**Background**

We run greeting desks for museums, libraries and clinics, and build and maintain our own equipment. We need a tabletop social robot: a legless figure with two arms, cat ears and a screen for a face. It greets visitors, talks, gestures and hands over small things such as badges and cards. It stands on a counter, indoors and dry, and children will touch it.

**Goals**

- Hold 100 g in each hand, 250 mm out from the shoulder, and grip things up to 35 mm wide.
- Face a visitor up to 100 degrees to either side. Nod 15 degrees up and 20 down, and tilt the head 15 degrees each way.
- Show a face at least 130 mm wide; see, hear and speak.
- Stay standing on an 8 degree slope with both loaded arms stretched out.
- Let field staff change a failed joint drive in 45 minutes with hand tools.

**Constraints**

- 20 robots a year; at most 1,500 euros each for materials, bought parts and outside work.
- Mass up to 5.5 kg.
- Standing area 260 x 210 mm. Upright with its arms hanging, it fits a case 660 high, 430 wide and 210 mm deep inside.
- Our 12 V supply has an XT60 plug and gives up to 40 A. Ordinary work takes about 60 W.
- A stop button cuts power to all joints, even if one switching element fails, and motion never resumes by itself.
- No opening over 4 mm between moving parts should close on a finger.
- The maker is a small 3D-printing workshop. Its own printers take pieces up to 240 mm each way, and two people do the assembly.

The designer's answer:

**What the arms and the slope ask**

The heaviest duty is both arms held level with 100 g in each hand. I estimate 0.11 kg for an upper arm, 0.12 for a forearm and 0.08 for a hand. From shoulder to elbow I take 85 mm, to the wrist 113 more, and the grip then lies 285 mm from the shoulder. The load asks 0.98 N x 0.285 m = 0.28 N m, and the arm's own weight about 0.40, so the shoulder needs 0.68 N m.

The same pose decides whether the robot tips. The pieces add up to about 4.8 kg, above my first budget of 4.2, so I reckon with 4.8. The front feet reach 75 mm ahead of the middle. Two loaded arms and a bowed head (0.22 N m) move the centre of mass 1.58 N m / 49 N = 32 mm forward, at a height of about 250 mm. It tips at atan(43/250), about 10 degrees. Without the 1.08 kg steel plate in the base it would tip at about 6, and the brief asks for 8. The plate therefore stays, although it is more than a fifth of the mass.

**Where the joints go**

Sixteen axes give the gestures: waist, three in the neck, and six in each arm including the gripper. Turning the head alone by 100 degrees would twist its video lead hard. I split the turn into 45 degrees at the waist and 70 at the neck.

Motors in the chest with belts to the elbows would make the arms lighter. But a 55 g servo near the elbow costs only 0.04 N m at the shoulder, so the belts aren't worth their parts. Every axis is driven straight from a serial bus servo. Two sizes cover all axes, which serves cost and spares:

- The ten large ones give 0.8 N m lasting and 2.45 at stall. Shoulder pitch and roll need 0.68, the elbow 0.37, and the bowed head about 0.22. Waist and neck yaw turn about upright axes and see mainly inertia and friction.
- The six compact ones give 0.17 lasting and 0.5 at stall. The wrist needs 0.11, and forearm roll about 0.10 with the wrist bent.

Where a servo can stand between two cheeks, a fork is screwed to its horn and to the idler opposite, and both carry bending. That suits shoulder roll, elbow, wrist, neck pitch and neck roll. Shoulder pitch, neck yaw and waist have one free end only. An arm held out sideways puts about 1.05 N m on its pitch axis, which I won't hang on a servo's shaft. Each of these four axes gets a hollow hub in two thin bearings 18 mm apart. The outer one sees about 1.05 / 0.018 = 58 N and is rated at 2.9 kN. One turned aluminium sleeve holds both outer rings, and the same sleeve serves all four places. The servo can shift 0.8 mm either way along its axis; its horn screws draw it up to the hub, and only then is its clamp tightened.

At the waist a 50 x 70 x 14 thrust bearing carries the body's weight. Its size comes from the hub's flange, which must pass its bore; the weight is small for it. Two posts in curved slots stop the turn at about 50 degrees, and washers under them keep the body from being lifted off.

**Hands that stay parallel**

Simple pivoting jaws would meet a 35 mm object at an angle. I use two parallelograms instead, with 25 mm cranks and links, coupled by 17-tooth gears of module 1.25. The crank turns 60 degrees and the pads open to about 40 mm. The servo's lasting torque gives 0.17 / 2 / 0.025 = 3.4 N at each jaw. Holding 100 g between rubber pads takes about 1 N at a friction of 0.5.

**Frame and skin**

A shell that carried the arms would have to stay on during repairs. Two 15 mm square aluminium tubes carry them instead, from the waist platform to one printed block that holds the servos of neck yaw and of both shoulder pitch axes. The electronics sit on a tray behind the tubes.

A 5-inch screen shows a picture only about 110 mm wide. The 7-inch panel has a 154 mm window, and makes the head 217 mm wide.

At 20 robots a year, mould tooling for the shells would eat the whole yearly budget of 30,000 euros. Nearly all shaped pieces are printed in PETG, turned where possible so that their seats are top faces or upright walls. The widest, a base half, takes 231 of the printers' 240 mm. Hub journals are printed proud and finished on the lathe, and gripper pivots are reamed. The chest is 280 mm wide and 250 high, too large for the workshop's printers, so its two halves are bought as PA12 powder prints. The base plate is laser-cut, and two of its holes are tapped M5.

**Leads through turning joints**

The supply enters at the rear panel through a 30 A slow fuse and goes up behind the waist hub to a power board on the tray. Each large servo has its own fused lead, and the three compact servos of an arm share one. The arm's leads enter the hollow shoulder hub through a wide window. At the forearm, the hand's lead is coiled about 2.5 turns round a stem, like a clock spring, so that 90 degrees of roll either way only winds it tighter or looser. The head's leads are laid into an open channel in the collar and covered, so no plug has to be threaded through.

The stop button has two contacts. One drops a relay and the other blocks transistors in the same servo rail. The rail stays off until the computer arms it again.

**Building and repair**

The waist is built first, with its plate and feet. Tubes, shoulder block, tray, shoulder brackets and collar follow, then base and chest shells, arms, and last the head. Forearm and hand come off as one after eight horn screws and one plug in the elbow. A shoulder pitch servo is the worst to change. It leaves its pocket downward, and one of the tray's cable posts stands 21 mm under it. Both chest shells, the arm with its bracket, the power board and the tray must therefore come off first. The pressed hub stays in, as it ends flush with the horn and the servo's 0.8 mm shift clears it; a rim 1.2 mm deep round the horn would still catch by 0.4 mm. The countersunk horn screws do the centring.

**Check against the brief**

- Load and reach: met by calculation, 285 mm for 250, with 0.68 of 0.8 N m lasting. The margin is small, so heating is to be tested.
- Grip width: met, about 40 mm for 35.
- Facing visitors: met, 115 degrees either way for 100, with the head upright. Nodding: met, 20 up and 25 down for 15 and 20. Tilt: met at 20 degrees for 15, with the head upright and looking ahead; when it is bowed and turned, I have the controller allow less, and how much less is to be measured on the first robot.
- Face: met, 154 mm for 130. Camera, microphone and speaker are fitted.
- Slope: about 10 degrees by estimate; to be tested. In that pose a forward pull of 6 N on a hand, 364 mm above the counter, is enough to tip it even on the level (6 N x 364 mm against 49 N x 43 mm), so the base is fastened to the counter: two M5 screws from below, 10 to 18 mm longer than the counter is thick, go into the threads of the steel plate.
- Drive change in 45 minutes: probably missed at shoulder pitch, where the tray is in the way; to be tested at the others. Neck yaw takes the longest of these: with head, collar and chest back I count 40 screws, and at 40 s each, out and in, they take about 27 minutes and leave 18 for the leads. At the waist the tray hangs 63 mm above a horn screw; unless a short bit in a ratchet fits, it must be cut back there too. For the shoulders, the tray must be cut back under the servos. New places for its two cable posts, and new ways for the arms' leads, are still to be worked out. The change is then to be timed on the right, where the power board also stands in the clamp's way.
- Mass: about 4.8 of 5.5 kg by estimate; to be weighed.
- Standing area: met, 231 x 185 mm within 260 x 210. Case: met, 594 high, about 382 wide and 185 deep, within 660, 430 and 210.
- Supply: the inlet fits. Ordinary work is estimated at 5 A, or 60 W; to be tested. All servos at stall would take 10 x 2.7 + 6 x 0.8 = 31.8 A, and 33.7 with the electronics: within the supply but above the 30 A of fuse and inlet. The torque limits below cut this to about 24 A if current follows torque, which is to be measured.
- Stop: two separate cut-offs and a latch are provided; to be tested. The computer must arm the rail only at a person's command, which is still to be programmed. No joint has a brake, so raised arms sink when power is cut; I ask the buyer whether they may, or the shoulders need brakes.
- Finger gaps: met at the waist, where 1.5 mm is left and a floor in the chest closes the way behind it. Missed under the chin, which comes within about 4 mm of the collar at full tilt, and at the elbows and jaws; shoulders and wrists are to be tested. Missed also between head and shoulder caps, which come within about 2 mm at 20 degrees of tilt and 6 at 15: the caps must be lowered, or the bellows reach over them. I limit the neck servos to 0.8 N m, with the bowed head's 0.22 about 24 N at the chin. Soft bellows must close chin and elbows, and their shape and fixing are still to be worked out. As they yield to a finger, I limit the elbow servos to 0.8 N m too, which is ample for the 0.37 they need but still puts 40 N on a finger 20 mm from the axis, so the bellows must keep fingers farther out. The bellows' drag, and whether they fold into the 4 mm under the chin, are to be tested. Jaws have to open, so I limit their servos to 0.17 N m, or 3.4 N at each jaw when nearly shut and 7.8 N wide open, and I ask the buyer whether a finger may be gripped with that force.
- Cost: not costed, so the 1,500 euros aren't shown to hold; prices are to be gathered before release. Printed shells, two servo sizes and one common sleeve serve it.

Two more weak spots remain. Play in pivots and gears lets the pads move by up to about 0.9 mm, so they are set to meet 1 mm before the jaws are shut. Each arm also hangs on a 4 mm printed wall behind its pitch servo. I estimate 8 MPa across its layers if someone pulls a loaded hand down with 10 N. Children pull harder, and a fastened base no longer gives way, so the wall must be tested well above that.

The model that follows has neither the bellows nor the cut-back tray, nor a cure for the gap at the shoulder caps, and I hold back its release until all three are in.

design.py (build123d, millimetres) builds the pieces and their assembly, and ends with product, the parts list, where each made piece names the folder of its shop programs. Its other words: bodies: what moves as one, the first standing still; joins: how the copies of a body hold; joints: a tree, each at 0 in the pose drawn; loops: pins that close a linkage; couples: gears, screws, belts and cables; cables: drawn only; order: each copy with the way it comes from, and how far; show: about six seconds of the product at work; yearly: how many are made in a year; spec: the ratings, loads, sizes and flows of such a product; drives: what moves each axis; tools: tool points with their payload. Part 1 of 4:

FILE: design.py
"""Tabletop social robot with a cat-eared screen face: sixteen bus servos in printed shells.

Left and right are the robot's own; its left lies toward +x, and it looks toward -y.
"""

import math
from bisect import bisect
from collections import defaultdict
from itertools import accumulate

from build123d import *


ADD, CUT, KEEP = Mode.ADD, Mode.SUBTRACT, Mode.INTERSECT
SIDES = (1, -1)
ARMS = {1: "left", -1: "right"}
X, Y, Z = Vector(1, 0, 0), Vector(0, 1, 0), Vector(0, 0, 1)
FAR = 150  # the length of a cut that runs right out of its piece

# ---- Skeleton
SHOULDER_X, SHOULDER_Z = 165, 364  # where the pitch and roll axes of a shoulder cross
UPPER_ARM = 85  # shoulder roll to elbow
FOREARM = 113  # elbow to wrist
PALM = 35  # wrist to the gripper's gears
NECK_PITCH_Z = 417
NECK = 60  # neck pitch to neck roll

HEAD_POSE = {"neck yaw": -8, "neck pitch": 23.5, "neck roll": 13}
ARM_POSE = {
    1: {"shoulder pitch": 25, "shoulder roll": 35.5, "elbow": 69, "forearm roll": -15, "wrist": 8},
    -1: {"shoulder pitch": 20.5, "shoulder roll": 18.5, "elbow": 52, "forearm roll": -14, "wrist": -20},
}
# Range from upright, and speed in degrees a second
AXES = {
    "waist": (-45, 45, 45), "neck yaw": (-70, 70, 90), "neck pitch": (-20, 25, 60), "neck roll": (-20, 20, 60),
    "shoulder pitch": (-45, 150, 90), "shoulder roll": (0, 100, 90), "elbow": (0, 100, 120),
    "forearm roll": (-90, 90, 150), "wrist": (-60, 60, 150), "gripper": (0, 60, 150),
}

# ---- Skin
WALL = 2.4
# Base and waist band: height, half width, depth in front, depth behind, fullness, share of the ledge's wave
BASE_ROWS = [
    (2, 109, 80, 94, 2.1, 0), (7, 113, 83, 97, 2.1, 0), (15, 115.5, 85, 99, 2.1, 0), (24, 115, 86, 99, 2.1, 0),
    (35, 112, 83, 95, 2.1, 0), (48, 106.5, 78, 89, 2.1, 0.1), (66, 97.5, 72, 79, 2.2, 0.3), (82, 91, 68, 72, 2.3, 0.6),
    (96, 87, 65.5, 67, 2.4, 0.9), (105, 85, 64.5, 65, 2.4, 1), (108, 83.5, 63, 63.5, 2.4, 1), (110.5, 80.2, 60.2, 60.2, 2.4, 1),
    (114, 79, 59, 59, 2.4, 1), (130, 79, 59, 59, 2.4, 0.5), (150, 79, 59, 59, 2.4, 0), (170, 79, 59, 59, 2.4, 0),
]
LEDGE_WAVE = (-1, -3.3, 4.6)  # the ledge's rise round the waist: its mean, its second and its fourth harmonic
# Chest: height, half width, depth in front, depth behind, fullness in front, depth of the flat breast
CHEST_ROWS = [
    (150, 85, 66, 63, 2.3, 98), (182, 90, 71, 65, 2.15, 96), (216, 96.5, 76, 67, 2, 89), (245, 102.5, 79.5, 68, 1.85, 82),
    (268, 108, 79.5, 69, 1.8, 76), (290, 113.5, 77, 69, 1.8, 67.5), (311, 117, 74, 67, 1.85, 58.5), (335, 114, 70, 62, 2, 49.5),
    (358, 104, 63, 54, 2.1, 42.5), (372, 96, 54, 47, 2.2, 38.5), (379, 90, 46, 41, 2.3, 34.5), (382, 85, 39, 36, 2.4, 28),
]
CHEST_BACK_FULLNESS = 2.4
BREAST_BLEND = 2  # how softly the breast runs into the flanks
CAP_BLEND, EAR_BLEND = 5, 3  # the fillets at the roots of the shoulder caps and of the ears
# Shoulder cap: distance from the middle, bottom, top, half depth
CAP_ROWS = [
    (50, 352, 378, 18), (57, 340, 388, 33), (67, 329, 397, 44), (82, 319, 403, 52), (96, 314, 405, 54),
    (109, 312.5, 405, 51.5), (119, 316, 404, 47.5), (128, 322, 401.5, 42), (135, 327, 398, 37), (139, 331.5, 395, 32.5), (140, 334.5, 393.5, 29.5),
]
# The chest's rim and the top of the waist band lie on one cone, so that they pass each other: radius, height
RIM_CONE = [(0, 168), (56, 168), (78, 155), (FAR, 155)]
WAIST_GAP = 1.5
# Head, about the neck roll axis: half its outline, and how far each section lies inside it
HEAD_OUTLINE = [(0, 86), (36, 85), (66, 81.5), (85, 76.5), (97, 68), (103.5, 51), (108, 22), (107.5, -6), (104, -29), (97, -46), (82, -54.5), (62, -56.5), (34, -57), (0, -57)]
FACE_Y, HEAD_SEAM_Y = -44, -25
FACE_OUTLINE = [(0, 78), (34, 77.5), (62, 74.5), (80, 70), (91, 61), (96, 45), (98.5, 20), (98.5, -6), (96.5, -27), (91, -41), (78, -48), (58, -50), (32, -50.5), (0, -50.5)]
FACE_T, FACE_EDGE = 6, 2.5  # the plate of that outline: its depth, which runs into the head, and its edge's radius
FACE_ROWS = [(-43, 15), (-40.5, 8), (-36.5, 3.4), (-32, 1), (HEAD_SEAM_Y, 0)]
SKULL_ROWS = [(46, 36), (43, 25), (35, 14), (20, 6), (0, 1.5), (HEAD_SEAM_Y, 0)]
EAR_OUTLINE = [(69, 117), (77, 113), (86, 102), (93, 87), (96.5, 70), (90, 54), (68, 48), (46, 56), (39, 72), (42, 85), (50, 101), (60, 113)]
EAR_FRONT_ROWS = [(-40.6, 15), (-39.5, 10), (-37, 5), (-32, 1.4), (HEAD_SEAM_Y, 0)]
EAR_BACK_ROWS = [(-7, 17), (-8.5, 11), (-12, 5.5), (-18, 1.5), (HEAD_SEAM_Y, 0)]

# ---- Large bus servo: the horn points to +z and the tail to +x
SERVO_NOSE, SERVO_TAIL, SERVO_WIDTH, SERVO_HEIGHT, SERVO_NOSE_R = 10, 35, 24.8, 35, 7
SERVO_FACE = SERVO_HEIGHT / 2
SERVO_HOLES = [(x, y) for x in (18, 29) for y in (-7.5, 7.5)]
SERVO_SOCKET = 5  # a bus socket lies this far above, and one below, the middle of the tail
HORN_D, HORN_T, HORN_CIRCLE = 19.2, 3.5, 14
HORN_FACE = SERVO_FACE + 3
HORN_FLOOR, HORN_PLAY = 4.5, 0.3  # plastic from the horn to the top of its screws, and the play of the seat that pilots on it

# ---- Compact bus servo, lying the same way
MINI_NOSE, MINI_TAIL, MINI_WIDTH, MINI_HEIGHT = 9, 23, 19, 26
MINI_FACE = MINI_HEIGHT / 2
MINI_LUGS = (4.5, 22, 27.6)  # from, to, width
MINI_HOLES = [(x, y) for x in (7, 19.5) for y in (-11.5, 11.5)]
MINI_SOCKET = -1.5  # a bus socket lies in each flank, this far along
MINI_HORN_D, MINI_HORN_T, MINI_CIRCLE, MINI_PILOT = 18, 4, 13, 4.8
MINI_HORN_FACE = MINI_FACE + 0.5 + MINI_HORN_T
PLAY = 0.2  # round a servo in its pocket
LEAD_D, MINI_LEAD_D = 1.4, 1.2  # thickness of the flat three-core bus leads: 22 AWG to large servos, 24 AWG to compact ones
LEAD_WAY = 10  # takes two leads side by side
PLUG_WAY = 10.6  # passes a bus plug, which is 10 x 4
LEAD_IN = 0.6  # at the mouth of a pocket

# ---- Thrust bearing 51110
THRUST_BORE = 50  # bore of the shaft washer
THRUST_OD = 70  # outside diameter of the housing washer
THRUST_H = 14  # height
THRUST_HB = 52  # bore of the housing washer, clear of the shaft
THRUST_R = 0.6  # smallest corner radius of the washers
THRUST_BALL = 7.938  # ball diameter
THRUST_N = 21  # balls
THRUST_PLAY = 0.3  # of the platform's spigot in the shaft washer

# ---- Loudspeaker
SPEAKER_W = 66  # frame's width, both ways
SPEAKER_DEEP = 33  # depth behind the flange
SPEAKER_CUT = 61  # cut-out
SPEAKER_PITCH = 53  # between the screw holes, both ways
SPEAKER_HOLE = 3.6  # screw hole
SPEAKER_TRAY = 19  # basket depth
SPEAKER_MAG = 45  # magnet diameter
SPEAKER_MAG_T = 8  # magnet thickness
SPEAKER_MAG_ID = 22  # magnet's hole
SPEAKER_PLATE = 3  # thickness of each steel plate at the magnet

# ---- Supply inlet, XT60E
INLET_FLANGE, INLET_BODY = (34, 16, 2.5), (18.4, 11.4, 13.5)  # length, width, depth
INLET_MOUTH = (15.8, 8.4, 8)
INLET_PITCH, INLET_PIN_PITCH, INLET_PIN_D, INLET_CUPS = 25, 7.2, 4.3, 18  # screws, pins, and the solder cups' depth behind the panel's front

# ---- Fuse holder for 6.3 x 32
FUSE_STEP, FUSE_DEEP, FUSE_SIDE_TAB, FUSE_END_TAB = 26, 36, (-5, -32), -43

# ---- Stop button
STOP_D = 16  # threaded body in the hole
STOP_COLLAR = 20  # collar diameter
STOP_COLLAR_H = 5  # collar height
STOP_HEAD = 30  # mushroom head diameter
STOP_HEAD_H = 14  # head height
STOP_RISE = 27  # head's top above the panel, without a key
STOP_TRAVEL = 4  # travel to the latch
STOP_KEY_D = 0  # lock barrel in the head, 0 for twist release
STOP_PANEL = 2  # panel thickness that it is drawn for
STOP_MAX_PANEL = 3.5  # thickest panel
STOP_NUT = 20  # fixing ring diameter
STOP_NUT_H = 4  # fixing ring height
STOP_DEEP = 28  # depth behind the panel's front, without solder tabs
STOP_BLOCK_W = 8.8  # width of one contact block
STOP_BLOCK_L = 17.8  # length of the contact blocks
STOP_BLOCKS = 2  # contact blocks side by side
STOP_SCREW = 0  # head of a terminal screw, turned from behind (0: solder tabs)
STOP_TERM_W = 2.8  # solder tab's width (0: screw terminals)
STOP_TERM_T = 0.5  # solder tab's thickness
STOP_TERM_L = 6  # solder tab's length

# ---- Screws and inserts
CLEAR = {2: 2.4, 2.2: 2.6, 2.5: 2.9, 2.9: 3.4, 3: 3.4, 4: 4.5}
PILOT = {2.2: 1.9, 2.9: 2.5}
INSERT_LENGTH, INSERT_SEAT = {2: 4, 3: 4, 4: 6}, {2: 2.9, 3: 4, 4: 5}  # the small ones carry pivots, and their knurls are melted into a tighter hole
SUNK_HEAD_D, SUNK_HEAD_H = 4.5, 1.25  # ISO 10642 M2
HORN_HEAD_D, HORN_HEAD_H, HORN_HOLE = 4.7, 1.1, 2.7  # ISO 7046 M2.5
HOOK_WASHER, HOOK_GAP = (4.3, 16, 1.2), 0.5

# ---- Cable ties, each round a bundle and a printed post
TIE_D, TIE_W, TIE_T, TIE_HEAD = 13, 2.5, 1, (5, 3.6, 4.7)
BUNDLES = {"base": 9, "waist": 9, "neck": 7.6, "collar": 7.6, "head": 7, "left": 6, "right": 6}  # diameters

# ---- Axes with two bearings of their own (waist, shoulder pitch, neck yaw): heights above the horn's face
BEARING = BEARING_BORE, BEARING_OD, BEARING_WIDTH, _, _ = 30, 42, 7, (34.2, 37.8), (3, 22)  # 6806, with its lands and balls
INBOARD = INBOARD_BORE, INBOARD_OD, INBOARD_WIDTH, INBOARD_LANDS, _ = 25, 32, 4, (27.3, 29.7), (2, 26)  # 6705, next to the horn
BEARING_FOOT, INBOARD_FOOT = 17, 0.5
BEARING_TOP, INBOARD_TOP = BEARING_FOOT + BEARING_WIDTH, INBOARD_FOOT + INBOARD_WIDTH
# Both outer rings are pressed into one turned sleeve, which is bedded in epoxy in the printed housing and spreads their loads over its length
SLEEVE_D, SLEEVE_GAP, SLEEVE_CHAMBER_D, SEAT_GRIP, SEAT_LEAD_IN = 44.5, 0.15, 40, 0.01, 0.5
SEATS = [(INBOARD_OD - SEAT_GRIP, INBOARD_FOOT, INBOARD_TOP + SEAT_LEAD_IN), (BEARING_OD - SEAT_GRIP, BEARING_FOOT, BEARING_TOP)]  # bore (M7), floor, mouth
SLEEVE_SILL = 4  # from the axis to the floor of its window, which is wider than the housing's mouth, so that the leads bear on plastic
# Hub: what its turned journals are larger than the rings' bores, and its collar's gap to the outer bearing.
# The waist's hub slides in its rings and hangs from the platform, so that the thrust bearing alone sets the height.
HUB_FITS = {"shoulder": (0.04, 0), "neck": (0.04, 0), "waist": (-0.03, 1)}
SERVO_FLOAT = 0.8  # either way along the axis: the servo is drawn up to its hub, and then clamped through slots; let down, it slides out past the hub
HUB_BORE, HUB_BODY, HUB_COLLAR, JOURNAL_LEAD_IN = 20, 29, 33, 0.4
HUB_FLANGE, HUB_TOP = (36, 34, 8, 4), 36  # length, width, corner radius, thickness
HUB_HOLES = [(x, y) for x in (-12.5, 12.5) for y in (-8.5, 8.5)]
TENON, TENON_TOP, TENON_PITCH = (SERVO_HEIGHT, 34, 4, 9), 39, 21  # the head of a shoulder's hub, as wide as the roll servo beside it
HUB_WINDOW, MOUTH = (6, 16, 55), (5.5, 15, 65)  # the leads' openings in that hub and in its housing: from, to, half angle
MOUTH_TURN = 90 - sum(AXES["shoulder pitch"][:2]) / 2  # the mouth faces the middle of the window's travel
COVER_SIDE, COVER_T, COVER_PITCH, COVER_BORE = 48, 2.4, 38, 38.6
POCKET_WALL = 3
BARREL_D = SLEEVE_D + 2 * POCKET_WALL
CLAMP_X, CLAMP_T, CLAMP_PITCH, CLAMP_TONGUE = SERVO_TAIL + PLAY, 3, 37, 25

# ---- Base and waist
FOOT_D, FOOT_H, PLATE_T = 12, 3, 5  # with both arms stretched out and loaded it stands on a slope of 10 degrees
PLATE_TOP = FOOT_H + PLATE_T
PLATE_OUTLINE = [(75, -55.5), (105, 0), (75, 63), (0, 89), (-75, 63), (-105, 0), (-75, -55.5), (0, -77)]  # four arcs
FEET = [(hand * x, y) for hand in SIDES for x, y in ((14, -70), (57, -58), (92, -20), (55, 66))]
COUNTER_HOLES, COUNTER_HOLE_D = [(hand * 75, 0) for hand in SIDES], 4.2  # tapped M5, for screws from under the counter
HOUSING_X, HOUSING_WALL = 29, 3.5  # the waist housing's two walls stand behind the front screws
HOUSING_FEET_Y = (-50, 56)
SHELL_SCREWS = {-1: (-66, 45.5), 1: (78, 18)}  # face of the housing and height of the screws, in front and behind
RECESS_D, RECESS_EDGE = 12, 0.8
SIDE_SCREW = (94, -22, 44)  # face of the lug, depth, height
VENT_D = 4.6
VENTS = {148.5: (45, 54.5, 62.5, 70, 75.5), 132.5: (60, 69.5, 75.5), 116.5: (76.5,)}  # height: distances from the middle
DECK_R = 55.5
PANEL_Y, PANEL_Z, PANEL_SIZE, PANEL_T = 70, 52, (116, 38), 2
PANEL_PARTS = {"fuse": 41, "inlet": 13, "switch": -11, "stop": -40}
PANEL_HOLES = {"fuse": 12.4, "stop": 16.4}
PANEL_CUTS = {"switch": (19.4, 13.2), "inlet": (18.8, 11.8)}
PLATFORM_Z, PLATFORM_T, PLATFORM_R = 152, 5, 53
THRUST_Z = PLATFORM_Z - THRUST_H
LEDGE_T, POST_R, POST_D, POST_SWING = 5, 47, 10, 50  # the stop posts and the ledge that they hook under
POST_ANGLES = (-30, 210)  # ahead of the middle, to leave the back to the cables
WAIST_BUNDLE_Y, WAIST_WAY = 45, (20, 10)  # the waist's cables, and the slot that passes their plugs

# ---- Torso frame
TUBE, TUBE_WALL, TUBE_X, TUBE_FOOT, TUBE_TOP = 15, 1.5, 33, PLATFORM_Z + PLATFORM_T, 340
SOCKET_WALL, SOCKET_DEPTH = 3, 26
SOCKET_HALF = TUBE / 2 + SOCKET_WALL
FRAME_BOLTS_Z, TRAY_BOLTS_Z = (172, 326), (192, 286)
BLOCK_Z = (TUBE_TOP - SOCKET_DEPTH, 360)
SHOULDER_HORN_X, NECK_HORN_Z = 86, 335
SHOULDER_ROOT_T = 4  # the wall behind a pitch servo, by which the whole arm hangs on the beam
TRAY_HALF, TRAY_Z, TRAY_T, TRAY_BOSS, ARM_TIE_X = 81, (184, 292), 3, 6, 72
TRAY_Y = TUBE / 2
BOARD_Y = TRAY_Y + TRAY_T + TRAY_BOSS
TRAY_WINDOW = (262, 26, 14)  # height, width, length
TRAY_VENTS = [(53, 228, 40, 44), (-47, 211, 40, 22), (-47, 257, 40, 34)]  # air to the boards' undersides: place and size

# ---- Straight plugs of ordinary leads: shell and grip, each as width, height and length, and grams
PLUGS = {
    "USB-A": ((12, 4.5, 12), (16, 8, 28), 4), "USB-C": ((8.25, 2.4, 6.65), (12.4, 6.5, 22), 3), "Micro-USB": ((6.85, 1.8, 6), (10.6, 7, 20), 2),
    "HDMI-A": ((13.9, 4.45, 9), (20, 11, 30), 6), "Micro-HDMI": ((5.85, 2.2, 6.5), (11, 7, 25), 3), "Jack": ((3.5, 3.5, 14), (8, 8, 20), 2),
}
SOCKET_GRIP = 0.04

# ---- Boards and modules
COMPUTER_AT, COMPUTER_SIZE, COMPUTER_BOSS = (53, 238), (85, 56, 1.4), 10  # its sockets lie 38 from the power board, and its plugs pass over the tray's bosses
COMPUTER_EDGE = {"power": (-31.3, 9, 3.2, 7.5), "video": (-16.5, 7, 3.2, 7.5), "spare": (-3, 7, 3.2, 7.5), "sound": (11.5, 7, 6, 15)}  # sockets: place, width, height, depth
COMPUTER_END = {"microphone": (-19, 14, 16, 17), "camera": (-1, 14, 16, 17), "network": (17.5, 16, 13.5, 21)}
COMPUTER_HOLES = [(x, y) for x in (-39, 19) for y in (-24.5, 24.5)]  # Raspberry Pi, 58 x 49
BOARD_AT, BOARD_SIZE, BOARD_CORNER = (-47, 238), (100, 66, 1.6), 3
BOARD_HOLES = [(-7, 1.5)] + [(x, y) for x in (-46, 46) for y in (-29, 29)]
PORTS = ["waist", "left hand", "left elbow", "left roll", "left pitch", "neck yaw", "neck pitch", "neck roll", "right pitch", "right roll", "right elbow", "right hand"]
PORT_FIRST, PORT_PITCH, PORT_Y = -38.6, 6.9, -26.2
BOARD_PLUGS = {"inlet": (-8, 14), "panel": (16, 20), "converter 1": (23, 28), "converter 2": (32.5, 28), "fan": (43.5, 18), "host": (44.8, -2),
               **{name: (PORT_FIRST + k * PORT_PITCH, PORT_Y) for k, name in enumerate(PORTS)}}
PLUG_HEIGHTS = {"inlet": 24, "bus": 9, "small": 7}
CONVERTER_AT, CONVERTER_SIZE, CONVERTER_PITCH, CONVERTER_EAR = (12.5, 222), (36, 22, 14), 44, 2
AMPLIFIER_AT, AMPLIFIER_SIZE, AMPLIFIER_PITCH = (0, 282), (20, 18, 1.6), 14
FAN_Y, FAN_Z, FAN_SIDE, FAN_T, FAN_PITCH, FAN_BORE = 57, 222, 40, 10, 32, 37.4

# ---- Chest
GRILLE_AT, GRILLE_LEAN = (0, -62, 300.5), 23
GRILLE = [(22, 0, 0, 1), (14, 27, 60, 6), (11, 49, 40, 8)]  # hole, radius of its ring, degrees between holes, count
BADGE = [(41, 366), (16, 342), (13, 335), (17, 330), (32, 330), (49, 316), (65, 330), (75, 330), (78, 336), (73, 342)]
BADGE_T = 1.6  # a plain raised plate
SPEAKER_BACK, SPEAKER_FLANGE, SPEAKER_RIM, SPEAKER_BOSS = 9.5, 0.8, 2, 7.6
GASKET, GASKET_SQUEEZED = (76, 59, 2), 1.4
MICROPHONE_D, MICROPHONE_L, MICROPHONE_BACK = 12, 12, 8
NECK_HOLE_D, ARM_HOLE_D = 66, 55
CHEST_FLOOR = 2.8  # it shuts the chest from below, outside the deck, so that no finger gets between rim and waist band
CHEST_MOUNTS = [(hand * x, z) for hand in SIDES for x, z in ((38, 353), (48, 174))]  # chest front to frame
CHEST_SCREWS = [(hand * x, z) for hand in SIDES for x, z in ((68, 386), (97, 285), (70, 178))]  # back to front
BOSS_D, WELL_D, WELL_BOSS_D, WELL_FLOOR = 9, 6.6, 11.5, 4
CHEST_WELL_D = 7.4
SPIGOT_D, SPIGOT_H, SPIGOT_PLAYS = 7.4, 2, (0.6, 1.4)  # on the bosses of a front shell; the upper two locate the back shell
SEAM_GRIP = SPIGOT_H + WELL_FLOOR

# ---- Neck and head
COLLAR_D, COLLAR_Z = 64, (NECK_HORN_Z + HUB_TOP, 399)
CHANNEL, CHANNEL_Y = (22, 8, 3), 20  # the head's leads are laid into the collar's back, and shut in by a cover: width, depth, corner radius
HATCH_Y, HATCH_HALF, HATCH_FOOT, HATCH_LIP_R = 21.5, 19.5, 376.5, 7  # that cover, whose round lip leads them out under the chest's top
HATCH_SCREW_X, HATCH_SCREW_Z, HATCH_GRIP = 15, 390, 3
HOLDER_HALF, HOLDER_FACE, HOLDER_END = 15.2, 19.6, 6  # the walls round a servo inside a fork
FORK_IN, FORK_OUT = 20, 26
CHEEK_R, BRIDGE = 13.5, (18, 23)
WINDOW, WINDOW_Z = (154, 85), 10
DISPLAY_SIZE, DISPLAY_ROOM = (165, 100, 5.5), 1  # 7-inch panel
BEZEL_T, BED_T, BED_SQUEEZED = 1.4, 1, 0.7  # the lip before the panel, and the foam bed between them
DISPLAY_Y = FACE_Y + BEZEL_T + BED_SQUEEZED
FRAME_Y, FRAME_T = DISPLAY_Y + DISPLAY_SIZE[2], 3
DRIVER_AT, DRIVER_SIZE, DRIVER_TAPE = (43, -11), (60, 38, 1.6), 2  # the display's own board
DRIVER_SOCKETS = {"video": (61, 15, 5.6), "power": (38, 9, 3)}  # they open upward, 44 under the frame's bar and the video beside the tie: place, width, height
FRAME_WINDOW = (52, 46, 84)  # place, width, height
FRAME_SIZE, FRAME_RIB = (DISPLAY_SIZE[0], DISPLAY_SIZE[1] - 4), (3, 6)
FRAME_HOLES = [(x, WINDOW_Z + z) for x in (-89, 89) for z in (-24, 24)]
FRAME_HOLE_D = 3.6  # ISO 273 coarse, as they lie far apart
BRACKET_HOLES = [(x, z) for x in (-19, 19) for z in (30, 46)]
HEAD_SCREWS = [(hand * x, z) for hand in SIDES for x, z in ((30, 72), (92, -28))]
WELL_OPEN = ((19, 100), (22, 0))  # of the lower and the upper wells: where they open, and toward which side from upward
# The opening under the head stays 31 from the yoke at either side through the whole roll, and keeps its gap in front and behind.
THROAT_ROWS = [(-60, 84, -41, 50), (-30, 77, -17, 25)]  # height, half width, front, back
THROAT_CORNERS, THROAT_EDGE = (15, 24), 1  # the radii of its corners in front and behind, and of its rim's edges
CAMERA_AT, CAMERA_D, CAMERA_Y = (68, 89), 17, EAR_FRONT_ROWS[0][0]
CAMERA_FLANGE, CAMERA_L, CLIP_PITCH, CLIP_T = (21, 2), 14, 30, 4
CLIP_W, CAMERA_PAD_L = 8, 16

# ---- Arm
STUB_ROWS = [(-49, 52, 52, 25), (-27, 52, 52, 25), (-14, 49, 45, 19), (0, 2 * HOLDER_FACE, 30, 3)]  # along, depth, height, corner radius
STUB_NOSE_R = 15
STUB_SLIT = 0.4  # between the halves, which seat on the servo and on the tenon of the hub
ARM_R, ARM_OFFSET, ARM_EDGE = 15.5, 1, 2  # the upper arm's round ends, their shift outward, its edges' radius
ARMPIT = (15, 13.5)  # the notch for the shoulder bracket: its straight and its round depth
ELBOW_KNEE, ELBOW_SEAM, ROLL_SEAM = -15, -35, -81  # below the elbow
ELBOW_OUTLINE = [(22, ELBOW_KNEE + 2), (25.5, -28), (25.5, ELBOW_SEAM), (-16.5, ELBOW_SEAM), (-16.5, -26), (-CHEEK_R, -18)]
ELBOW_ROOM_R = 17.2
FOREARM_ROWS = [(ELBOW_SEAM, -16.5, 25.5, 42, 7), (-58, -18, 20.5, 41, 10), (ROLL_SEAM + 0.2, -19.5, 18.5, 39.6, 17)]  # height, inner and outer side, depth, corner radius
FACET_AT, FACET_TURN, FACET_LEAN = (22.1, 18.6, ELBOW_SEAM), 50, 10.8  # the bevel along both outer edges of the forearm: a point of it, and its angles
ROLL_SERVO_TOP, ELBOW_FLOOR = -32, 4
TAIL_WINDOW_Z = -43  # from here down, the tail of the roll servo looks out of the forearm
ROLL_HORN_Z = ROLL_SERVO_TOP - MINI_FACE - MINI_HORN_FACE
FOREARM_SCREWS = [(x, hand * y) for hand in SIDES for x, y in ((-10.8, 14), (13, 16.8))]
JOURNAL_D, JOURNAL_BORE, JOURNAL_L = 26, 18, 6
# Above the journal, the hand's lead lies round a stem like a clock spring, bent only over its flat side. The coil allows 110 degrees either way.
STEM_D, COIL_ROOM_D, COIL_D, COIL_TURNS, COIL_Z = 22, 32, 26.6, 2.5, (-62, -72.6)
STEM_WINDOW_H, STEM_SLIT_LEAN = 4.6, 40  # the window passes the lead's plug, and the slanted slit under it grips the lead
PLUG_ROOM, SLEEVE_SLIT_L = (7, 37), 4.5  # beside the roll servo; a slit under it grips the coil's other end
WRIST_TOP = FOREARM + ROLL_SEAM - 0.2
WRIST_ROWS = [(WRIST_TOP, -18.7, 18.7, 39.2, 17), (22, -18.8, 18.8, 38, 13), (12, -19, 19, 34, 9), (-12, -19, 19, 34, 9)]
WRIST_NOSE_R = 20.3

# ---- Hand
HAND_T = 4  # palm plates and cranks
PALM_FACE = MINI_FACE + HAND_T
PALM_STEP = (12.5, 21.5)  # below the wrist, the cheek steps in to the plate
PALM_CHEEK_R = 11
GEAR_MODULE, GEAR_TEETH, GEAR_BACKLASH, PRESSURE_ANGLE = 1.25, 17, 0.2, 20
GEAR_X = GEAR_MODULE * GEAR_TEETH / 2
CRANK, CRANK_SPLAY, CRANK_END_R, CRANK_HUB_R = 25, 4, 5, 11.3
LINK_STEP = (5.3, 19)  # from each crank pivot inward and down to the link's pivot
LINK_HALF, LINK_R = 11, 3.4
KNUCKLE = Vector(GEAR_X + CRANK * math.sin(math.radians(CRANK_SPLAY)), 0, -PALM - CRANK * math.cos(math.radians(CRANK_SPLAY)))
KNUCKLE_R, FINGER, FINGER_TIP_HALF = 4.6, 34, 6.5
JAW_GAP = 0.3  # from the middle to each shut jaw
PAD_SIZE, PAD_T, PAD_SUNK, PAD_Z = (9, 9), 3, 2.2, -27.5  # shut, the pads are drawn 1 into each other, of which pivots and gears give 0.9
PIVOT, GEAR_PIVOT = (3, 3.5, 5, 1.3, 2, 3.5), (4, 3, 7, 2.5, 3, 3.5)  # shoulder screws, each seated on a brass insert: shoulder, head and thread, across and long
PIVOT_FIT, PIVOT_PLAY = 0.04, 0.3  # what a shoulder is thinner than its reamed bore, and the end play under its head


# ---- Features


def site(at, axis, across=None):
    """A place whose z points along the axis."""
    return Plane(at, x_dir=across, z_dir=axis).location


def within(place, sites):
    return [place * s for s in sites]


def way(place, direction=Z):
    """A direction of a place, in the coordinates that the place is given in."""
    return (place * Pos(direction)).position - place.position


def on_face(points, z):
    return [Pos(x, y, z) for x, y in points]


def from_behind(points, y):
    return [site((x, y, z), Y) for x, z in points]


def horn_sites(circle, z):
    return [Rot(0, 0, 90 * k) * Pos(circle / 2, 0, z) for k in range(4)]


def block(xs, ys, zs, mode=ADD):
    """A box between two values each of x, y and z."""
    with Locations(tuple(sum(span) / 2 for span in (xs, ys, zs))):
        Box(*(abs(b - a) for a, b in (xs, ys, zs)), mode=mode)


def about(half):
    return -half, half


def rod(sites, d, start, end, mode=ADD):
    """A cylinder along each site's axis."""
    with Locations(*[s * Pos(0, 0, (start + end) / 2) for s in sites]):
        Cylinder(d / 2, abs(end - start), mode=mode)


def cone(sites, d_low, d_high, low, high, mode=CUT):
    with Locations(*[s * Pos(0, 0, (low + high) / 2) for s in sites]):
        Cone(d_low / 2, d_high / 2, high - low, mode=mode)


def screw_holes(sites, size, grip, well=0, out=FAR):
    """Clearance holes under screw heads that bear at the sites, and wells for the heads."""
    rod(sites, CLEAR[size], -grip, 0.1, CUT)
    if well:
        rod(sites, well, 0, out, CUT)


def sunk_holes(sites, grip, out=0):
    """Holes for M2 countersunk screws whose tops lie at the sites."""
    rod(sites, CLEAR[2], -grip, 0, CUT)
    cone(sites, 2, SUNK_HEAD_D, -SUNK_HEAD_H, 0)
    if out:
        rod(sites, SUNK_HEAD_D, 0, out, CUT)


def horn_holes(sites, out=0):
    """Holes for a large horn's screws, whose countersunk heads centre in the plastic and carry the torque without play."""
    rod(sites, HORN_HOLE, -HORN_FLOOR, 0, CUT)
    cone(sites, 2.5, HORN_HEAD_D, -HORN_HEAD_H, 0)
    if out:
        rod(sites, HORN_HEAD_D + 0.1, 0, out, CUT)


def insert_holes(sites, size, grip, more=1.5):
    """Seats for heat-set inserts that lie grip under the screw heads."""
    rod(sites, INSERT_SEAT[size], -grip - INSERT_LENGTH[size] - more, -grip, CUT)


def pilot_holes(sites, size, grip, depth):
    rod(sites, PILOT[size], -grip - depth, -grip, CUT)


def tie_middle(name):
    return TIES[name] * Pos((TIE_D - BUNDLES[name]) / 2, 0)


def tie_post(name, start, end):
    """A post along a bundle, with a groove for the tie."""
    with BuildPart(mode=Mode.PRIVATE) as post:
        block((BUNDLES[name] - TIE_D / 2, TIE_D / 2 + TIE_T), about(TIE_D / 2 + TIE_T), (start, end))
        add(ring(TIE_D, 2 * TIE_D, *about(TIE_W / 2 + 0.5)), mode=CUT)
    add(tie_middle(name) * post.part)


def flare(place, outline, mode=CUT):
    """Chamfers the mouth of a pocket that opens toward the place's z. outline gives its sketch, widened by an amount."""
    with BuildPart(mode=Mode.PRIVATE) as funnel:
        loft([Pos(0, 0, more - LEAD_IN) * outline(more) for more in (0, LEAD_IN)], ruled=True)
    add(place * funnel.part, mode=mode)


def lead_in(place, width, length, corner=0.2, mode=CUT):
    """The same for a rectangular pocket."""
    def outline(more):
        with BuildSketch() as mouth:
            RectangleRounded(width + 2 * more, length + 2 * more, corner + more)
        return mouth.sketch
    flare(place, outline, mode)


def sector(radius, half_angle):
    """A sector about the x axis that reaches at least to that radius."""
    with BuildSketch() as fan:
        Polygon((0, 0), *(Vector(1.5 * radius, 0).rotate(Axis.Z, half_angle * k) for k in (-1, 0, 1)), align=None)
    return fan.sketch


def rounded_sections(rows):
    """Rounded rectangles across z for a loft: height, the two sides in x, depth, corner radius."""
    for z, inner, outer, depth, corner in rows:
        with BuildSketch(Plane.XY.offset(z)) as section:
            with Locations(((inner + outer) / 2, 0)):
                RectangleRounded(outer - inner, depth, corner)
        yield section.sketch


def at_y(y):
    """The plane of x and z at that depth; an extrusion from it runs toward -y."""
    return Plane.XZ.offset(-y)


HERE = [Location()]
FLIP = Rot(180, 0, 0)

# ---- Places of servos and screws, each in the coordinates of its piece
SERVO_UNDER_HORN = Pos(0, 0, -HORN_FACE)
DRIVES = {  # on the horn's face, with x toward the servo's tail
    "waist": site((0, 0, PLATFORM_Z - HUB_TOP), Z, Y),
    "neck": site((0, 0, NECK_HORN_Z), Z, Y),
    **{hand: site((hand * SHOULDER_HORN_X, 0, SHOULDER_Z), X * hand, -Z) for hand in SIDES},
}
HORN_SCREWS = horn_sites(HORN_CIRCLE, HORN_FLOOR)
FORK_SCREWS = [turn * Pos(0, 0, HORN_FACE) * s for turn in (Location(), FLIP) for s in HORN_SCREWS]
CASE_SCREWS = [turn * s for turn in (Location(), FLIP) for s in on_face(SERVO_HOLES, HOLDER_FACE)]
MINI_HORN_SCREWS = horn_sites(MINI_CIRCLE, MINI_HORN_FACE + HAND_T)
MINI_CASE_SCREWS = on_face(MINI_HOLES, PALM_FACE)
COVER_SCREWS = [Pos(x, y, BEARING_TOP + COVER_T) for x in about(COVER_PITCH / 2) for y in about(COVER_PITCH / 2)]
CLAMP_SCREWS = [site((CLAMP_X + CLAMP_T, y, -HORN_FACE), X) for y in about(CLAMP_PITCH / 2)]
TONGUE_SCREWS = on_face(SERVO_HOLES[2:], 0)
TENON_SCREWS = [site((side * (TENON[0] / 2 + WELL_FLOOR), y, TENON_TOP - TENON[3] / 2), X * side) for side in SIDES for y in about(TENON_PITCH / 2)]
PLATE_SCREWS = [site((x, y, FOOT_H), -Z) for x in about(HOUSING_X) for y in HOUSING_FEET_Y]
BASE_SCREWS = {side: [site((x, y + side * WELL_FLOOR, z), Y * side) for x in about(HOUSING_X)] for side, (y, z) in SHELL_SCREWS.items()}
SIDE_SCREWS = [site((hand * (SIDE_SCREW[0] + WELL_FLOOR), *SIDE_SCREW[1:]), X * hand) for hand in SIDES]
PANEL = {name: site((x, PANEL_Y, PANEL_Z), Y, Z) for name, x in PANEL_PARTS.items()}
INLET_SCREWS = [PANEL["inlet"] * Pos(x, 0, INLET_FLANGE[2]) for x in about(INLET_PITCH / 2)]
POST_ENDS = [Rot(0, 0, angle) * Pos(POST_R, 0, THRUST_Z - LEDGE_T - HOOK_GAP) * FLIP for angle in POST_ANGLES]
PLATFORM_SCREWS = on_face(HUB_HOLES, PLATFORM_Z + WELL_FLOOR)
FRAME_BOLTS = [[site((x, SOCKET_HALF, z), Y) for x in about(TUBE_X)] for z in FRAME_BOLTS_Z]
TRAY_BOLTS = from_behind([(x, z) for x in about(TUBE_X) for z in TRAY_BOLTS_Z], TRAY_Y + TRAY_T)
COMPUTER, BOARD = (site((x, TRAY_Y + TRAY_T + boss, z), Y, Z) for (x, z), boss in ((COMPUTER_AT, COMPUTER_BOSS), (BOARD_AT, TRAY_BOSS)))
AMPLIFIER = site((AMPLIFIER_AT[0], BOARD_Y, AMPLIFIER_AT[1]), Y, X)
CONVERTERS = [site((x, TRAY_Y, CONVERTER_AT[1]), -Y, Z) for x in about(CONVERTER_AT[0])]
COMPUTER_SCREWS = within(COMPUTER, on_face(COMPUTER_HOLES, COMPUTER_SIZE[2]))
BOARD_SCREWS = within(BOARD, on_face(BOARD_HOLES, BOARD_SIZE[2]))
AMPLIFIER_SCREWS = within(AMPLIFIER, [Pos(x, 0, AMPLIFIER_SIZE[2]) for x in about(AMPLIFIER_PITCH / 2)])
CONVERTER_SCREWS = [c * Pos(x, 0, CONVERTER_EAR) for c in CONVERTERS for x in about(CONVERTER_PITCH / 2)]
COMPUTER_PLUGS = {  # the kind of plug, and the mouth of its socket
    **{name: (kind, site((COMPUTER_EDGE[name][0], -COMPUTER_SIZE[1] / 2 - 1, COMPUTER_SIZE[2] + COMPUTER_EDGE[name][2] / 2), -Y, X))
       for name, kind in (("power", "USB-C"), ("video", "Micro-HDMI"), ("sound", "Jack"))},
    **{name: ("USB-A", site((COMPUTER_SIZE[0] / 2 + 2, COMPUTER_END[name][0], COMPUTER_SIZE[2] + 4), X, Y)) for name in ("microphone", "camera")},
}
DRIVER_PLUGS = {name: (kind, site((x, FRAME_Y + DRIVER_TAPE + DRIVER_SIZE[2] + high / 2, DRIVER_AT[1] + DRIVER_SIZE[1] / 2), Z, X))
                for (name, (x, _, high)), kind in zip(DRIVER_SOCKETS.items(), ("HDMI-A", "Micro-USB"))}
FAN = site((0, FAN_Y, FAN_Z), -Y, X)
FAN_SCREWS = [FAN * Pos(x, y, FAN_T) for x in about(FAN_PITCH / 2) for y in about(FAN_PITCH / 2)]
GRILLE_FACE = Pos(*GRILLE_AT) * Rot(90 - GRILLE_LEAN, 0, 0)
GRILLE_HOLES = [[GRILLE_FACE * Rot(0, 0, step * k) * Pos(0, ring) for k in range(count)] for _, ring, step, count in GRILLE]
SPEAKER = GRILLE_FACE * Pos(0, 0, -SPEAKER_BACK)
SPEAKER_SCREWS = [SPEAKER * Pos(x, y) * FLIP for x in about(SPEAKER_PITCH / 2) for y in about(SPEAKER_PITCH / 2)]
MICROPHONE = GRILLE_HOLES[2][4] * Pos(0, 0, -MICROPHONE_BACK)
MOUNT_SCREWS = from_behind(CHEST_MOUNTS, SOCKET_HALF)
BACK_SCREWS = from_behind(CHEST_SCREWS, SEAM_GRIP)
COLLAR_SCREWS = on_face(HUB_HOLES, COLLAR_Z[0] + WELL_FLOOR)
HATCH_SCREWS = from_behind([(x, HATCH_SCREW_Z) for x in about(HATCH_SCREW_X)], HATCH_Y + HATCH_GRIP)
PITCH_SERVO = site((0, 0, NECK_PITCH_Z), X, -Z)
PITCH_CASE_SCREWS = [s for s in within(PITCH_SERVO, CASE_SCREWS) if s.position.Z > COLLAR_Z[1] - 1]
ROLL_SERVO = site((0, 0, NECK), -Y, -Z)
UPRIGHT = site((0, 0, 0), -Y, Z)  # a servo at a link's joint, horn to the front, tail up
FRAME_SCREWS = from_behind(FRAME_HOLES, FRAME_Y + FRAME_T)
BRACKET_SCREWS = from_behind(BRACKET_HOLES, -FORK_IN)
SKULL_SCREWS = from_behind(HEAD_SCREWS, HEAD_SEAM_Y + SEAM_GRIP)
CAMERA = site((CAMERA_AT[0], CAMERA_Y, CAMERA_AT[1]), -Y, X)
CLIP_SCREWS = [CAMERA * Pos(x, 0, -CAMERA_L - CLIP_T) * FLIP for x in about(CLIP_PITCH / 2)]
STUB_SERVO = site((0, 0, 0), -Y, -X)
STUB_HUB = site((SHOULDER_HORN_X - SHOULDER_X, 0, 0), X, Y)
STUB_SCREWS = within(STUB_HUB, TENON_SCREWS[2:])
ELBOW_SERVO = Pos(0, 0, -UPPER_ARM) * UPRIGHT
TWIST_SERVO = site((0, 0, ROLL_SERVO_TOP - MINI_FACE), -Z, X)
TWIST_CASE_SCREWS = on_face(MINI_HOLES[:2], ROLL_SERVO_TOP + ELBOW_FLOOR)
SLEEVE_SCREWS = on_face(FOREARM_SCREWS, ELBOW_SEAM + WELL_FLOOR)
WRIST_CASE_SCREWS = [turn * s for turn in (Location(), FLIP) for s in on_face(MINI_HOLES, PALM_FACE - 1)]
GRIP_SERVO = site((GEAR_X, 0, -PALM), -Y, -X)
GEAR_PIVOTS = {side: site((-GEAR_X, side * PALM_FACE, -PALM), Y * side) for side in SIDES}
TIES = {  # z runs along the bundle, and x points to the post
    "base": site((0, WAIST_BUNDLE_Y, 68), Z, -Y), "waist": site((0, WAIST_BUNDLE_Y, 167), Z, -Y), "neck": site((-33, 43, 305), Z, -Y),
    "collar": site((0, CHANNEL_Y + (CHANNEL[1] - BUNDLES["collar"]) / 2, COLLAR_Z[1] + 3), Z, Y), "head": site((42, -8, 49), Y, Z),
    **{arm: site((hand * ARM_TIE_X, TRAY_Y + TIE_D + TIE_T - BUNDLES[arm] / 2, 303), Z, -Y) for hand, arm in ARMS.items()},
}
LINK_ROOTS = {hand: Vector(hand * (GEAR_X - LINK_STEP[0]), 0, -PALM - LINK_STEP[1]) for hand in SIDES}
PALM_PIVOTS = {side: [site(root + Y * side * LINK_HALF, Y * side) for root in LINK_ROOTS.values()] for side in SIDES}
CRANK_PIVOTS = {side: [site((0, side * PALM_FACE, z), Y * side) for z in (0, -CRANK)] for side in SIDES}  # at the gear and at the knuckle
FINGER_PIVOTS = [site((-LINK_STEP[0], side * LINK_HALF, -LINK_STEP[1]), Y * side) for side in SIDES]
KNUCKLE_SEATS = [site((0, side * PALM_FACE, 0), Y * side) for side in SIDES]
LINK_SEATS = [site((0, side * LINK_HALF, z), Y * side) for z in (0, -CRANK) for side in SIDES]  # at the palm, then at the finger


# ---- Sculpted bodies


def even(rows, count):
    """Rows at even steps along curves that pass through the given ones and never overshoot them."""
    steps = [math.hypot(b[0] - a[0], max(abs(v - u) for u, v in zip(a[1:], b[1:]))) for a, b in zip(rows, rows[1:])]
    rates = [[(v - u) / h for u, v in zip(a, b)] for a, b, h in zip(rows, rows[1:], steps)]
    slopes = [rates[0], *([2 * p * q / (p + q) if p * q > 0 else 0 for p, q in zip(a, b)] for a, b in zip(rates, rates[1:])), rates[-1]]
    run, out = [0, *accumulate(steps)], []
    for i in range(count):
        along = i * run[-1] / (count - 1)
        k = min(bisect(run, along), len(steps)) - 1
        t, h = (along - run[k]) / steps[k], steps[k]
        out.append([(1 + 2 * t) * (1 - t) ** 2 * a + t * (1 - t) ** 2 * h * p + t * t * (3 - 2 * t) * b + t * t * (t - 1) * h * q
                    for a, b, p, q in zip(rows[k], rows[k + 1], slopes[k], slopes[k + 1])])
    return out


def oval(angle, half, depth, fullness):
    """The point of a superellipse at that angle from its side."""
    c, s = math.cos(angle), math.sin(angle)
    size = (abs(c) ** fullness + abs(s) ** fullness) ** (1 / fullness)
    return half * c / size, depth * s / size


def arch(point, count, side):
    """A half section on that side of the seam: a curve through point(angle), shut by a straight line."""
    points = [Vector(point(math.pi * k / count)) for k in range(count + 1)]
    way = Y * side * (points[1] - points[0]).length
    return Wire([Edge.make_spline(points, [way, -way], parameters=list(range(count + 1)), scale=False), Edge.make_line(points[-1], points[0])])


def base_body(side, wall=0):
    """Half of base and waist band, or with a wall the room inside it, which runs past the seam and the bottom."""
    past, sections = bool(wall), []
    rows = [(z - wall * (0.5 if k else 0.2), half - wall * 1.05, (back if side > 0 else front) - wall * 1.05 + past, fullness, wave)
            for k, (z, half, front, back, fullness, wave) in enumerate(BASE_ROWS)]
    for z, half, depth, fullness, wave in even(rows, 60):
        def point(angle):
            x, y = oval(angle, half, depth, fullness)
            return x, side * (y - past), z + wave * sum(h * math.cos(2 * k * angle) for k, h in enumerate(LEDGE_WAVE))
        sections.append(arch(point, 16, side))
    return Solid.make_loft(sections)


def chest_body(side, wall=0):
    """Half of the chest without its caps, or the room inside it. In front, a flat breast is blended into the round flanks."""
    past, sections, rows = bool(wall), [], []
    low, high = CHEST_ROWS[0][0], CHEST_ROWS[-1][0]
    for z, half, front, back, fullness, breast in CHEST_ROWS:
        thick = wall * (1.7 if z == low else 1)  # the rim is thicker
        depth, fullness, breast = (back, CHEST_BACK_FULLNESS, back + 2 * BREAST_BLEND) if side > 0 else (front, fullness, breast)
        rows.append((z - wall * ((z - low) / (high - low)) ** 6, half - thick, depth - thick + past, fullness, breast - wall + past))
    for z, half, depth, fullness, breast in even(rows, 34):
        def point(angle):
            x, y = oval(angle, half, depth, fullness)
            if side < 0:
                y -= (y - breast + math.hypot(y - breast, BREAST_BLEND * math.sin(angle))) / 2
            return x, side * (y - past), z
        sections.append(arch(point, 14 if side > 0 else 32, side))
    return Solid.make_loft(sections)


def cap_body(side, hand, wall=0):
    """Half of a shoulder cap, or the room inside it."""
    past, sections, last = bool(wall), [], len(CAP_ROWS) - 1
    rows = [(x + wall * {0: 1, last - 1: -1, last: -1}.get(k, 0), low + wall * 1.25, high - wall * 1.25, depth - wall * 1.25 + past)
            for k, (x, low, high, depth) in enumerate(CAP_ROWS)]
    for x, low, high, depth in even(rows, 24):
        def point(angle):
            z, y = oval(angle, (high - low) / 2, depth, 2)
            return hand * x, side * (y - past), (low + high) / 2 + z
        sections.append(arch(point, 10, side))
    return Solid.make_loft(sections)


def pillow(outline, rows, wall=0):
    """A body along y whose sections lie by the rows' amounts inside an outline in x and z, or the room inside it."""
    xs, zs = zip(*outline)
    middle, half = Vector(max(xs) + min(xs), 0, max(zs) + min(zs)) / 2, Vector(max(xs) - min(xs), 0, max(zs) - min(zs)) / 2
    inward = math.copysign(1, rows[-1][0] - rows[0][0])
    if wall:
        leans = [math.atan2(a[1] - b[1], abs(b[0] - a[0])) for a, b in zip(rows[:-2], rows[2:])]
        rows = [(rows[0][0] + inward * wall, rows[0][1] + wall / 2),
                *((y + inward * wall * math.sin(lean) * 1.15, inset + wall * math.cos(lean) * 1.05) for (y, inset), lean in zip(rows[1:], leans)),
                (rows[-1][0] + inward, wall)]
    sections = []
    for y, inset in even(rows, 10):
        points = [(middle.X + (x - middle.X) * (1 - inset / half.X), y, middle.Z + (z - middle.Z) * (1 - inset / half.Z)) for x, z in outline]
        run = [0, *accumulate(math.dist(a, b) for a, b in zip(outline, outline[1:] + outline[:1]))]
        sections.append(Wire([Edge.make_spline(points, periodic=True, parameters=run)]))
    return Solid.make_loft(sections)


def head_bodies(side, wall=0):
    """Half of the head and of each ear, or the rooms inside them."""
    whole = HEAD_OUTLINE + [(-x, z) for x, z in HEAD_OUTLINE[-2:0:-1]]
    ear = EAR_OUTLINE[6:] + EAR_OUTLINE[:6]
    return [pillow(whole, SKULL_ROWS if side > 0 else FACE_ROWS, wall),
            *(pillow([(hand * x, z) for x, z in ear], EAR_BACK_ROWS if side > 0 else EAR_FRONT_ROWS, wall) for hand in SIDES)]


def blended(bodies, seam, radius):
    """The halves of bodies joined into one, with a fillet where they meet; seam is the y of their flat side."""
    with BuildPart() as whole:
        add(bodies)
        fillet([edge for edge in new_edges(*bodies, combined=whole.part) if abs(edge.center().Y - seam) > 1], radius)
    return whole.part


def under_cone(drop=0):
    """All that lies under the cone of the chest's rim, lowered by drop."""
    with BuildPart() as cone:
        with BuildSketch(Plane.XZ):
            Polygon((0, -1), (FAR, -1), *((r, z - drop) for r, z in RIM_CONE[::-1]), align=None)
        revolve(axis=Axis.Z)
    return cone.part


# ---- Bought parts


def screw_body(d, length, head_d, head_h, drive, sunk=False, dome=False):
    """A screw that bears at z = 0 (a countersunk one ends there), with a hexagon socket or a cross recess."""
    top = 0 if sunk else head_h
    with BuildPart() as screw:
        rod(HERE, d, -length, 0)
        if sunk:
            cone(HERE, d, head_d, -head_h, 0, ADD)
        else:
            rod(HERE, head_d, 0, head_h)
            fillet(screw.edges().sort_by(Axis.Z)[-1], head_h * (0.7 if dome else 0.1))
        with BuildSketch(Plane.XY.offset(top)):
            if drive == "cross":
                Rectangle(d, d / 4)
                Rectangle(d / 4, d)
            else:
                RegularPolygon(drive / 2, 6, major_radius=False)
        extrude(amount=-head_h * 0.6, mode=CUT)
    return screw.part


def make_horn_screw():
    return screw_body(2.5, 8, HORN_HEAD_D, HORN_HEAD_H, "cross", sunk=True)

def make_servo_screw():
    return screw_body(2, 8, SUNK_HEAD_D, SUNK_HEAD_H, 1.3, sunk=True)


def make_m3_screw(length):
    return screw_body(3, length, 5.6, 2.4, "cross", dome=True)


def make_flange_screw():
    """Its wide head bridges the slot of a servo clamp."""
    with BuildPart() as screw:
        add(screw_body(3, 8, 5.2, 1.65, 2, dome=True))
        rod(HERE, 6.9, 0, 0.6)
    return screw.part


def make_m4_screw(length):
    return screw_body(4, length, 7.6, 2.2, 2.5, dome=True)


def make_tapping_screw(d, length):
    return screw_body(d, length, *{2.2: (4.2, 1.8), 2.9: (5.5, 2.4)}[d], "cross", dome=True)


def make_shoulder_screw(sizes):
    """It seats on its shoulder at z = 0."""
    shoulder_d, shoulder_l, head_d, head_h, thread_d, thread_l = sizes
    with BuildPart() as screw:
        with Locations((0, 0, shoulder_l)):
            add(screw_body(shoulder_d - PIVOT_FIT, shoulder_l, head_d, head_h, "cross" if thread_d < 3 else 2.5))
        rod(HERE, thread_d, -thread_l, 0)
    return screw.part


def ring(bore, outside, low, high):
    with BuildPart() as part:
        rod(HERE, outside, low, high)
        rod(HERE, bore, low, high, CUT)
    return part.part


def make_insert(size):
    return ring(size, size + 1, -INSERT_LENGTH[size], 0)


def make_hook_washer():
    return ring(*HOOK_WASHER[:2], 0, HOOK_WASHER[2])


def make_cable_tie():
    """Drawn shut, with its tail cut off."""
    length, height, width = TIE_HEAD
    with BuildPart() as tie:
        add(ring(TIE_D, TIE_D + 2 * TIE_T, *about(TIE_W / 2)))
        block((-length, 0), (TIE_D / 2, TIE_D / 2 + height), about(width / 2))
    return tie.part


def hexagon_nut(bore, flats, height):
    with BuildPart() as nut:
        with BuildSketch():
            RegularPolygon(flats / 2, 6, major_radius=False)
            Circle(bore / 2, mode=CUT)
        extrude(amount=height)
    return nut.part


def make_lock_nut():
    with BuildPart() as nut:
        add(hexagon_nut(4, 7, 3.2))
        add(ring(4, 6.6, 3.2, 5))
    return nut.part


def make_foot():
    with BuildPart() as foot:
        cone(HERE, FOOT_D - 1.9, FOOT_D, -FOOT_H, 0, ADD)
    return foot.part


def make_bearing_ring(bearing, outer):
    bore, outside, width, lands, (ball, _) = bearing
    with BuildPart() as part:
        add(ring(*((lands[1], outside) if outer else (bore, lands[0])), 0, width))
        chamfer(part.edges().filter_by(GeomType.CIRCLE), 0.04 * width)
        with Locations((0, 0, width / 2)):
            Torus(sum(lands) / 4, 0.52 * ball, mode=CUT)
    return part.part


def make_bearing_balls(bearing):
    _, _, width, lands, (ball, count) = bearing
    circle, z = sum(lands) / 2, width / 2
    with BuildPart() as balls:
        add(ring(circle - ball / 3, circle + ball / 3, z - ball / 4, z + ball / 4))
        with Locations((0, 0, z)), PolarLocations(circle / 2, count):
            Sphere(ball / 2)
    return balls.part


def servo_outline(play=0, tail=SERVO_TAIL):
    with BuildSketch() as outline:
        with Locations((-SERVO_NOSE - play, 0)):
            Rectangle(SERVO_NOSE + play + tail, SERVO_WIDTH + 2 * play, align=(Align.MIN, Align.CENTER))
        fillet(outline.vertices().group_by(Axis.X)[0], SERVO_NOSE_R + play)
    return outline.sketch


def make_servo_case():
    with BuildPart() as case:
        extrude(servo_outline(), amount=SERVO_FACE, both=True)
        fillet(case.edges().filter_by(Axis.Z).group_by(Axis.X)[-1], 1.5)
        faces = [Location(), FLIP]
        rod(faces, HORN_D + 1.2, SERVO_FACE - 1, SERVO_FACE, CUT)
        rod(faces, 6.1, SERVO_FACE - 6, SERVO_FACE, CUT)
        rod([turn * s for turn in faces for s in on_face(SERVO_HOLES, SERVO_FACE)], 2, -7, 0, CUT)
        for z in about(SERVO_SOCKET):  # bus sockets
            block((SERVO_TAIL - 5, SERVO_TAIL), about(5), (z - 2, z + 2), CUT)
    return case.part


def make_servo_horn():
    """The output shaft with its horn; the idler opposite has the same shape."""
    with BuildPart() as horn:
        rod(HERE, HORN_D, HORN_FACE - HORN_T, HORN_FACE)
        chamfer(horn.edges().sort_by(Axis.Z)[-1], 0.3)
        rod(HERE, 6, SERVO_FACE - 6, SERVO_FACE)
        rod(horn_sites(HORN_CIRCLE, HORN_FACE), 2.5, -HORN_T, 0, CUT)
        rod(HERE, 6, HORN_FACE - 1, HORN_FACE, CUT)
    return horn.part


def mini_outline(play=0, nose=MINI_NOSE, lugs_from=MINI_LUGS[0]):
    with BuildSketch() as outline:
        for start, end, width, corner in ((-nose, MINI_TAIL, MINI_WIDTH, 2), (lugs_from, *MINI_LUGS[1:], 2)):
            with Locations(((start + end) / 2, 0)):
                RectangleRounded(end - start + 2 * play, width + 2 * play, corner + play)
    return outline.sketch


def make_mini_case():
    with BuildPart() as case:
        extrude(mini_outline(), amount=MINI_FACE, both=True)
        faces = [Location(), FLIP]
        rod(faces, 6.1, MINI_FACE - 4, MINI_FACE, CUT)
        rod([turn * s for turn in faces for s in on_face(MINI_HOLES, MINI_FACE)], 2, -6, 0, CUT)
        for hand in SIDES:  # bus sockets
            block((MINI_SOCKET - 2, MINI_SOCKET + 2), (hand * (MINI_WIDTH / 2 - 4), hand * MINI_WIDTH / 2), about(5), CUT)
    return case.part


def make_mini_horn():
    """The output shaft with its horn and its centre screw, whose head is the pilot; the idler has the same shape."""
    with BuildPart() as horn:
        rod(HERE, MINI_HORN_D, MINI_HORN_FACE - MINI_HORN_T, MINI_HORN_FACE)
        rod(HERE, 6, MINI_FACE - 4, MINI_HORN_FACE)
        with Locations((0, 0, MINI_HORN_FACE)):
            add(screw_body(2.5, 4, MINI_PILOT, 2.8, "cross"))
        rod(horn_sites(MINI_CIRCLE, MINI_HORN_FACE), 2, -MINI_HORN_T, 0, CUT)
    return horn.part


def make_display_panel():
    width, height, thick = DISPLAY_SIZE
    with BuildPart() as panel:
        block(about(width / 2), (DISPLAY_Y, DISPLAY_Y + thick), (WINDOW_Z - height / 2, WINDOW_Z + height / 2))
    return panel.part


def plug_shell(kind, less=0):
    """The part of a plug that lies in its socket, whose mouth is at z = 0."""
    (width, height, length), _, _ = PLUGS[kind]
    with BuildPart() as shell:
        with BuildSketch():
            if width == height:
                Circle((width - less) / 2)
            else:
                RectangleRounded(width - less, height - less, height / 4 - less / 2)
        extrude(amount=-length)
    return shell.part


def make_plug(kind):
    _, (width, height, length), _ = PLUGS[kind]
    with BuildPart() as body:
        with BuildSketch():
            RectangleRounded(width, height, 0.4 * height)
        extrude(amount=0.7 * length)
        cone(HERE, 0.9 * height, 0.6 * height, 0.7 * length, length, ADD)  # strain relief
        add(plug_shell(kind))
    return body.part


def make_display_board():
    """It stands on foam tape, which leaves room for the body of the video plug."""
    (x, z), (width, height, thick), low = DRIVER_AT, DRIVER_SIZE, FRAME_Y + DRIVER_TAPE
    with BuildPart() as board:
        block((x - width / 2 + 3, x + width / 2 - 3), (FRAME_Y, low), (z - height / 2 + 3, z + height / 2 - 3))
        block((x - width / 2, x + width / 2), (low, low + thick), (z - height / 2, z + height / 2))
        for at, wide, high in DRIVER_SOCKETS.values():
            block((at - wide / 2, at + wide / 2), (low, low + thick + high), (z + height / 2 - 10, z + height / 2))
        block((x - 6, x + 6), (low, low + 3), (z - 12, z))
        add([mouth * plug_shell(kind, SOCKET_GRIP) for kind, mouth in DRIVER_PLUGS.values()], mode=CUT)
    return board.part


def make_camera():
    with BuildPart() as camera:
        rod(HERE, CAMERA_D, -CAMERA_L, 0)
        fillet(camera.edges().sort_by(Axis.Z)[-1], 0.8)
        rod(HERE, CAMERA_FLANGE[0], -CAMERA_L, CAMERA_FLANGE[1] - CAMERA_L)
        cone(HERE, 5, 11, -1.2, 0)
    return camera.part


def bare_board(size, holes, hole_d, corner=3):
    with BuildPart() as board:
        with BuildSketch():
            RectangleRounded(*size[:2], corner)
            with Locations(*holes):
                Circle(hole_d / 2, mode=CUT)
        extrude(amount=size[2])
    return board.part
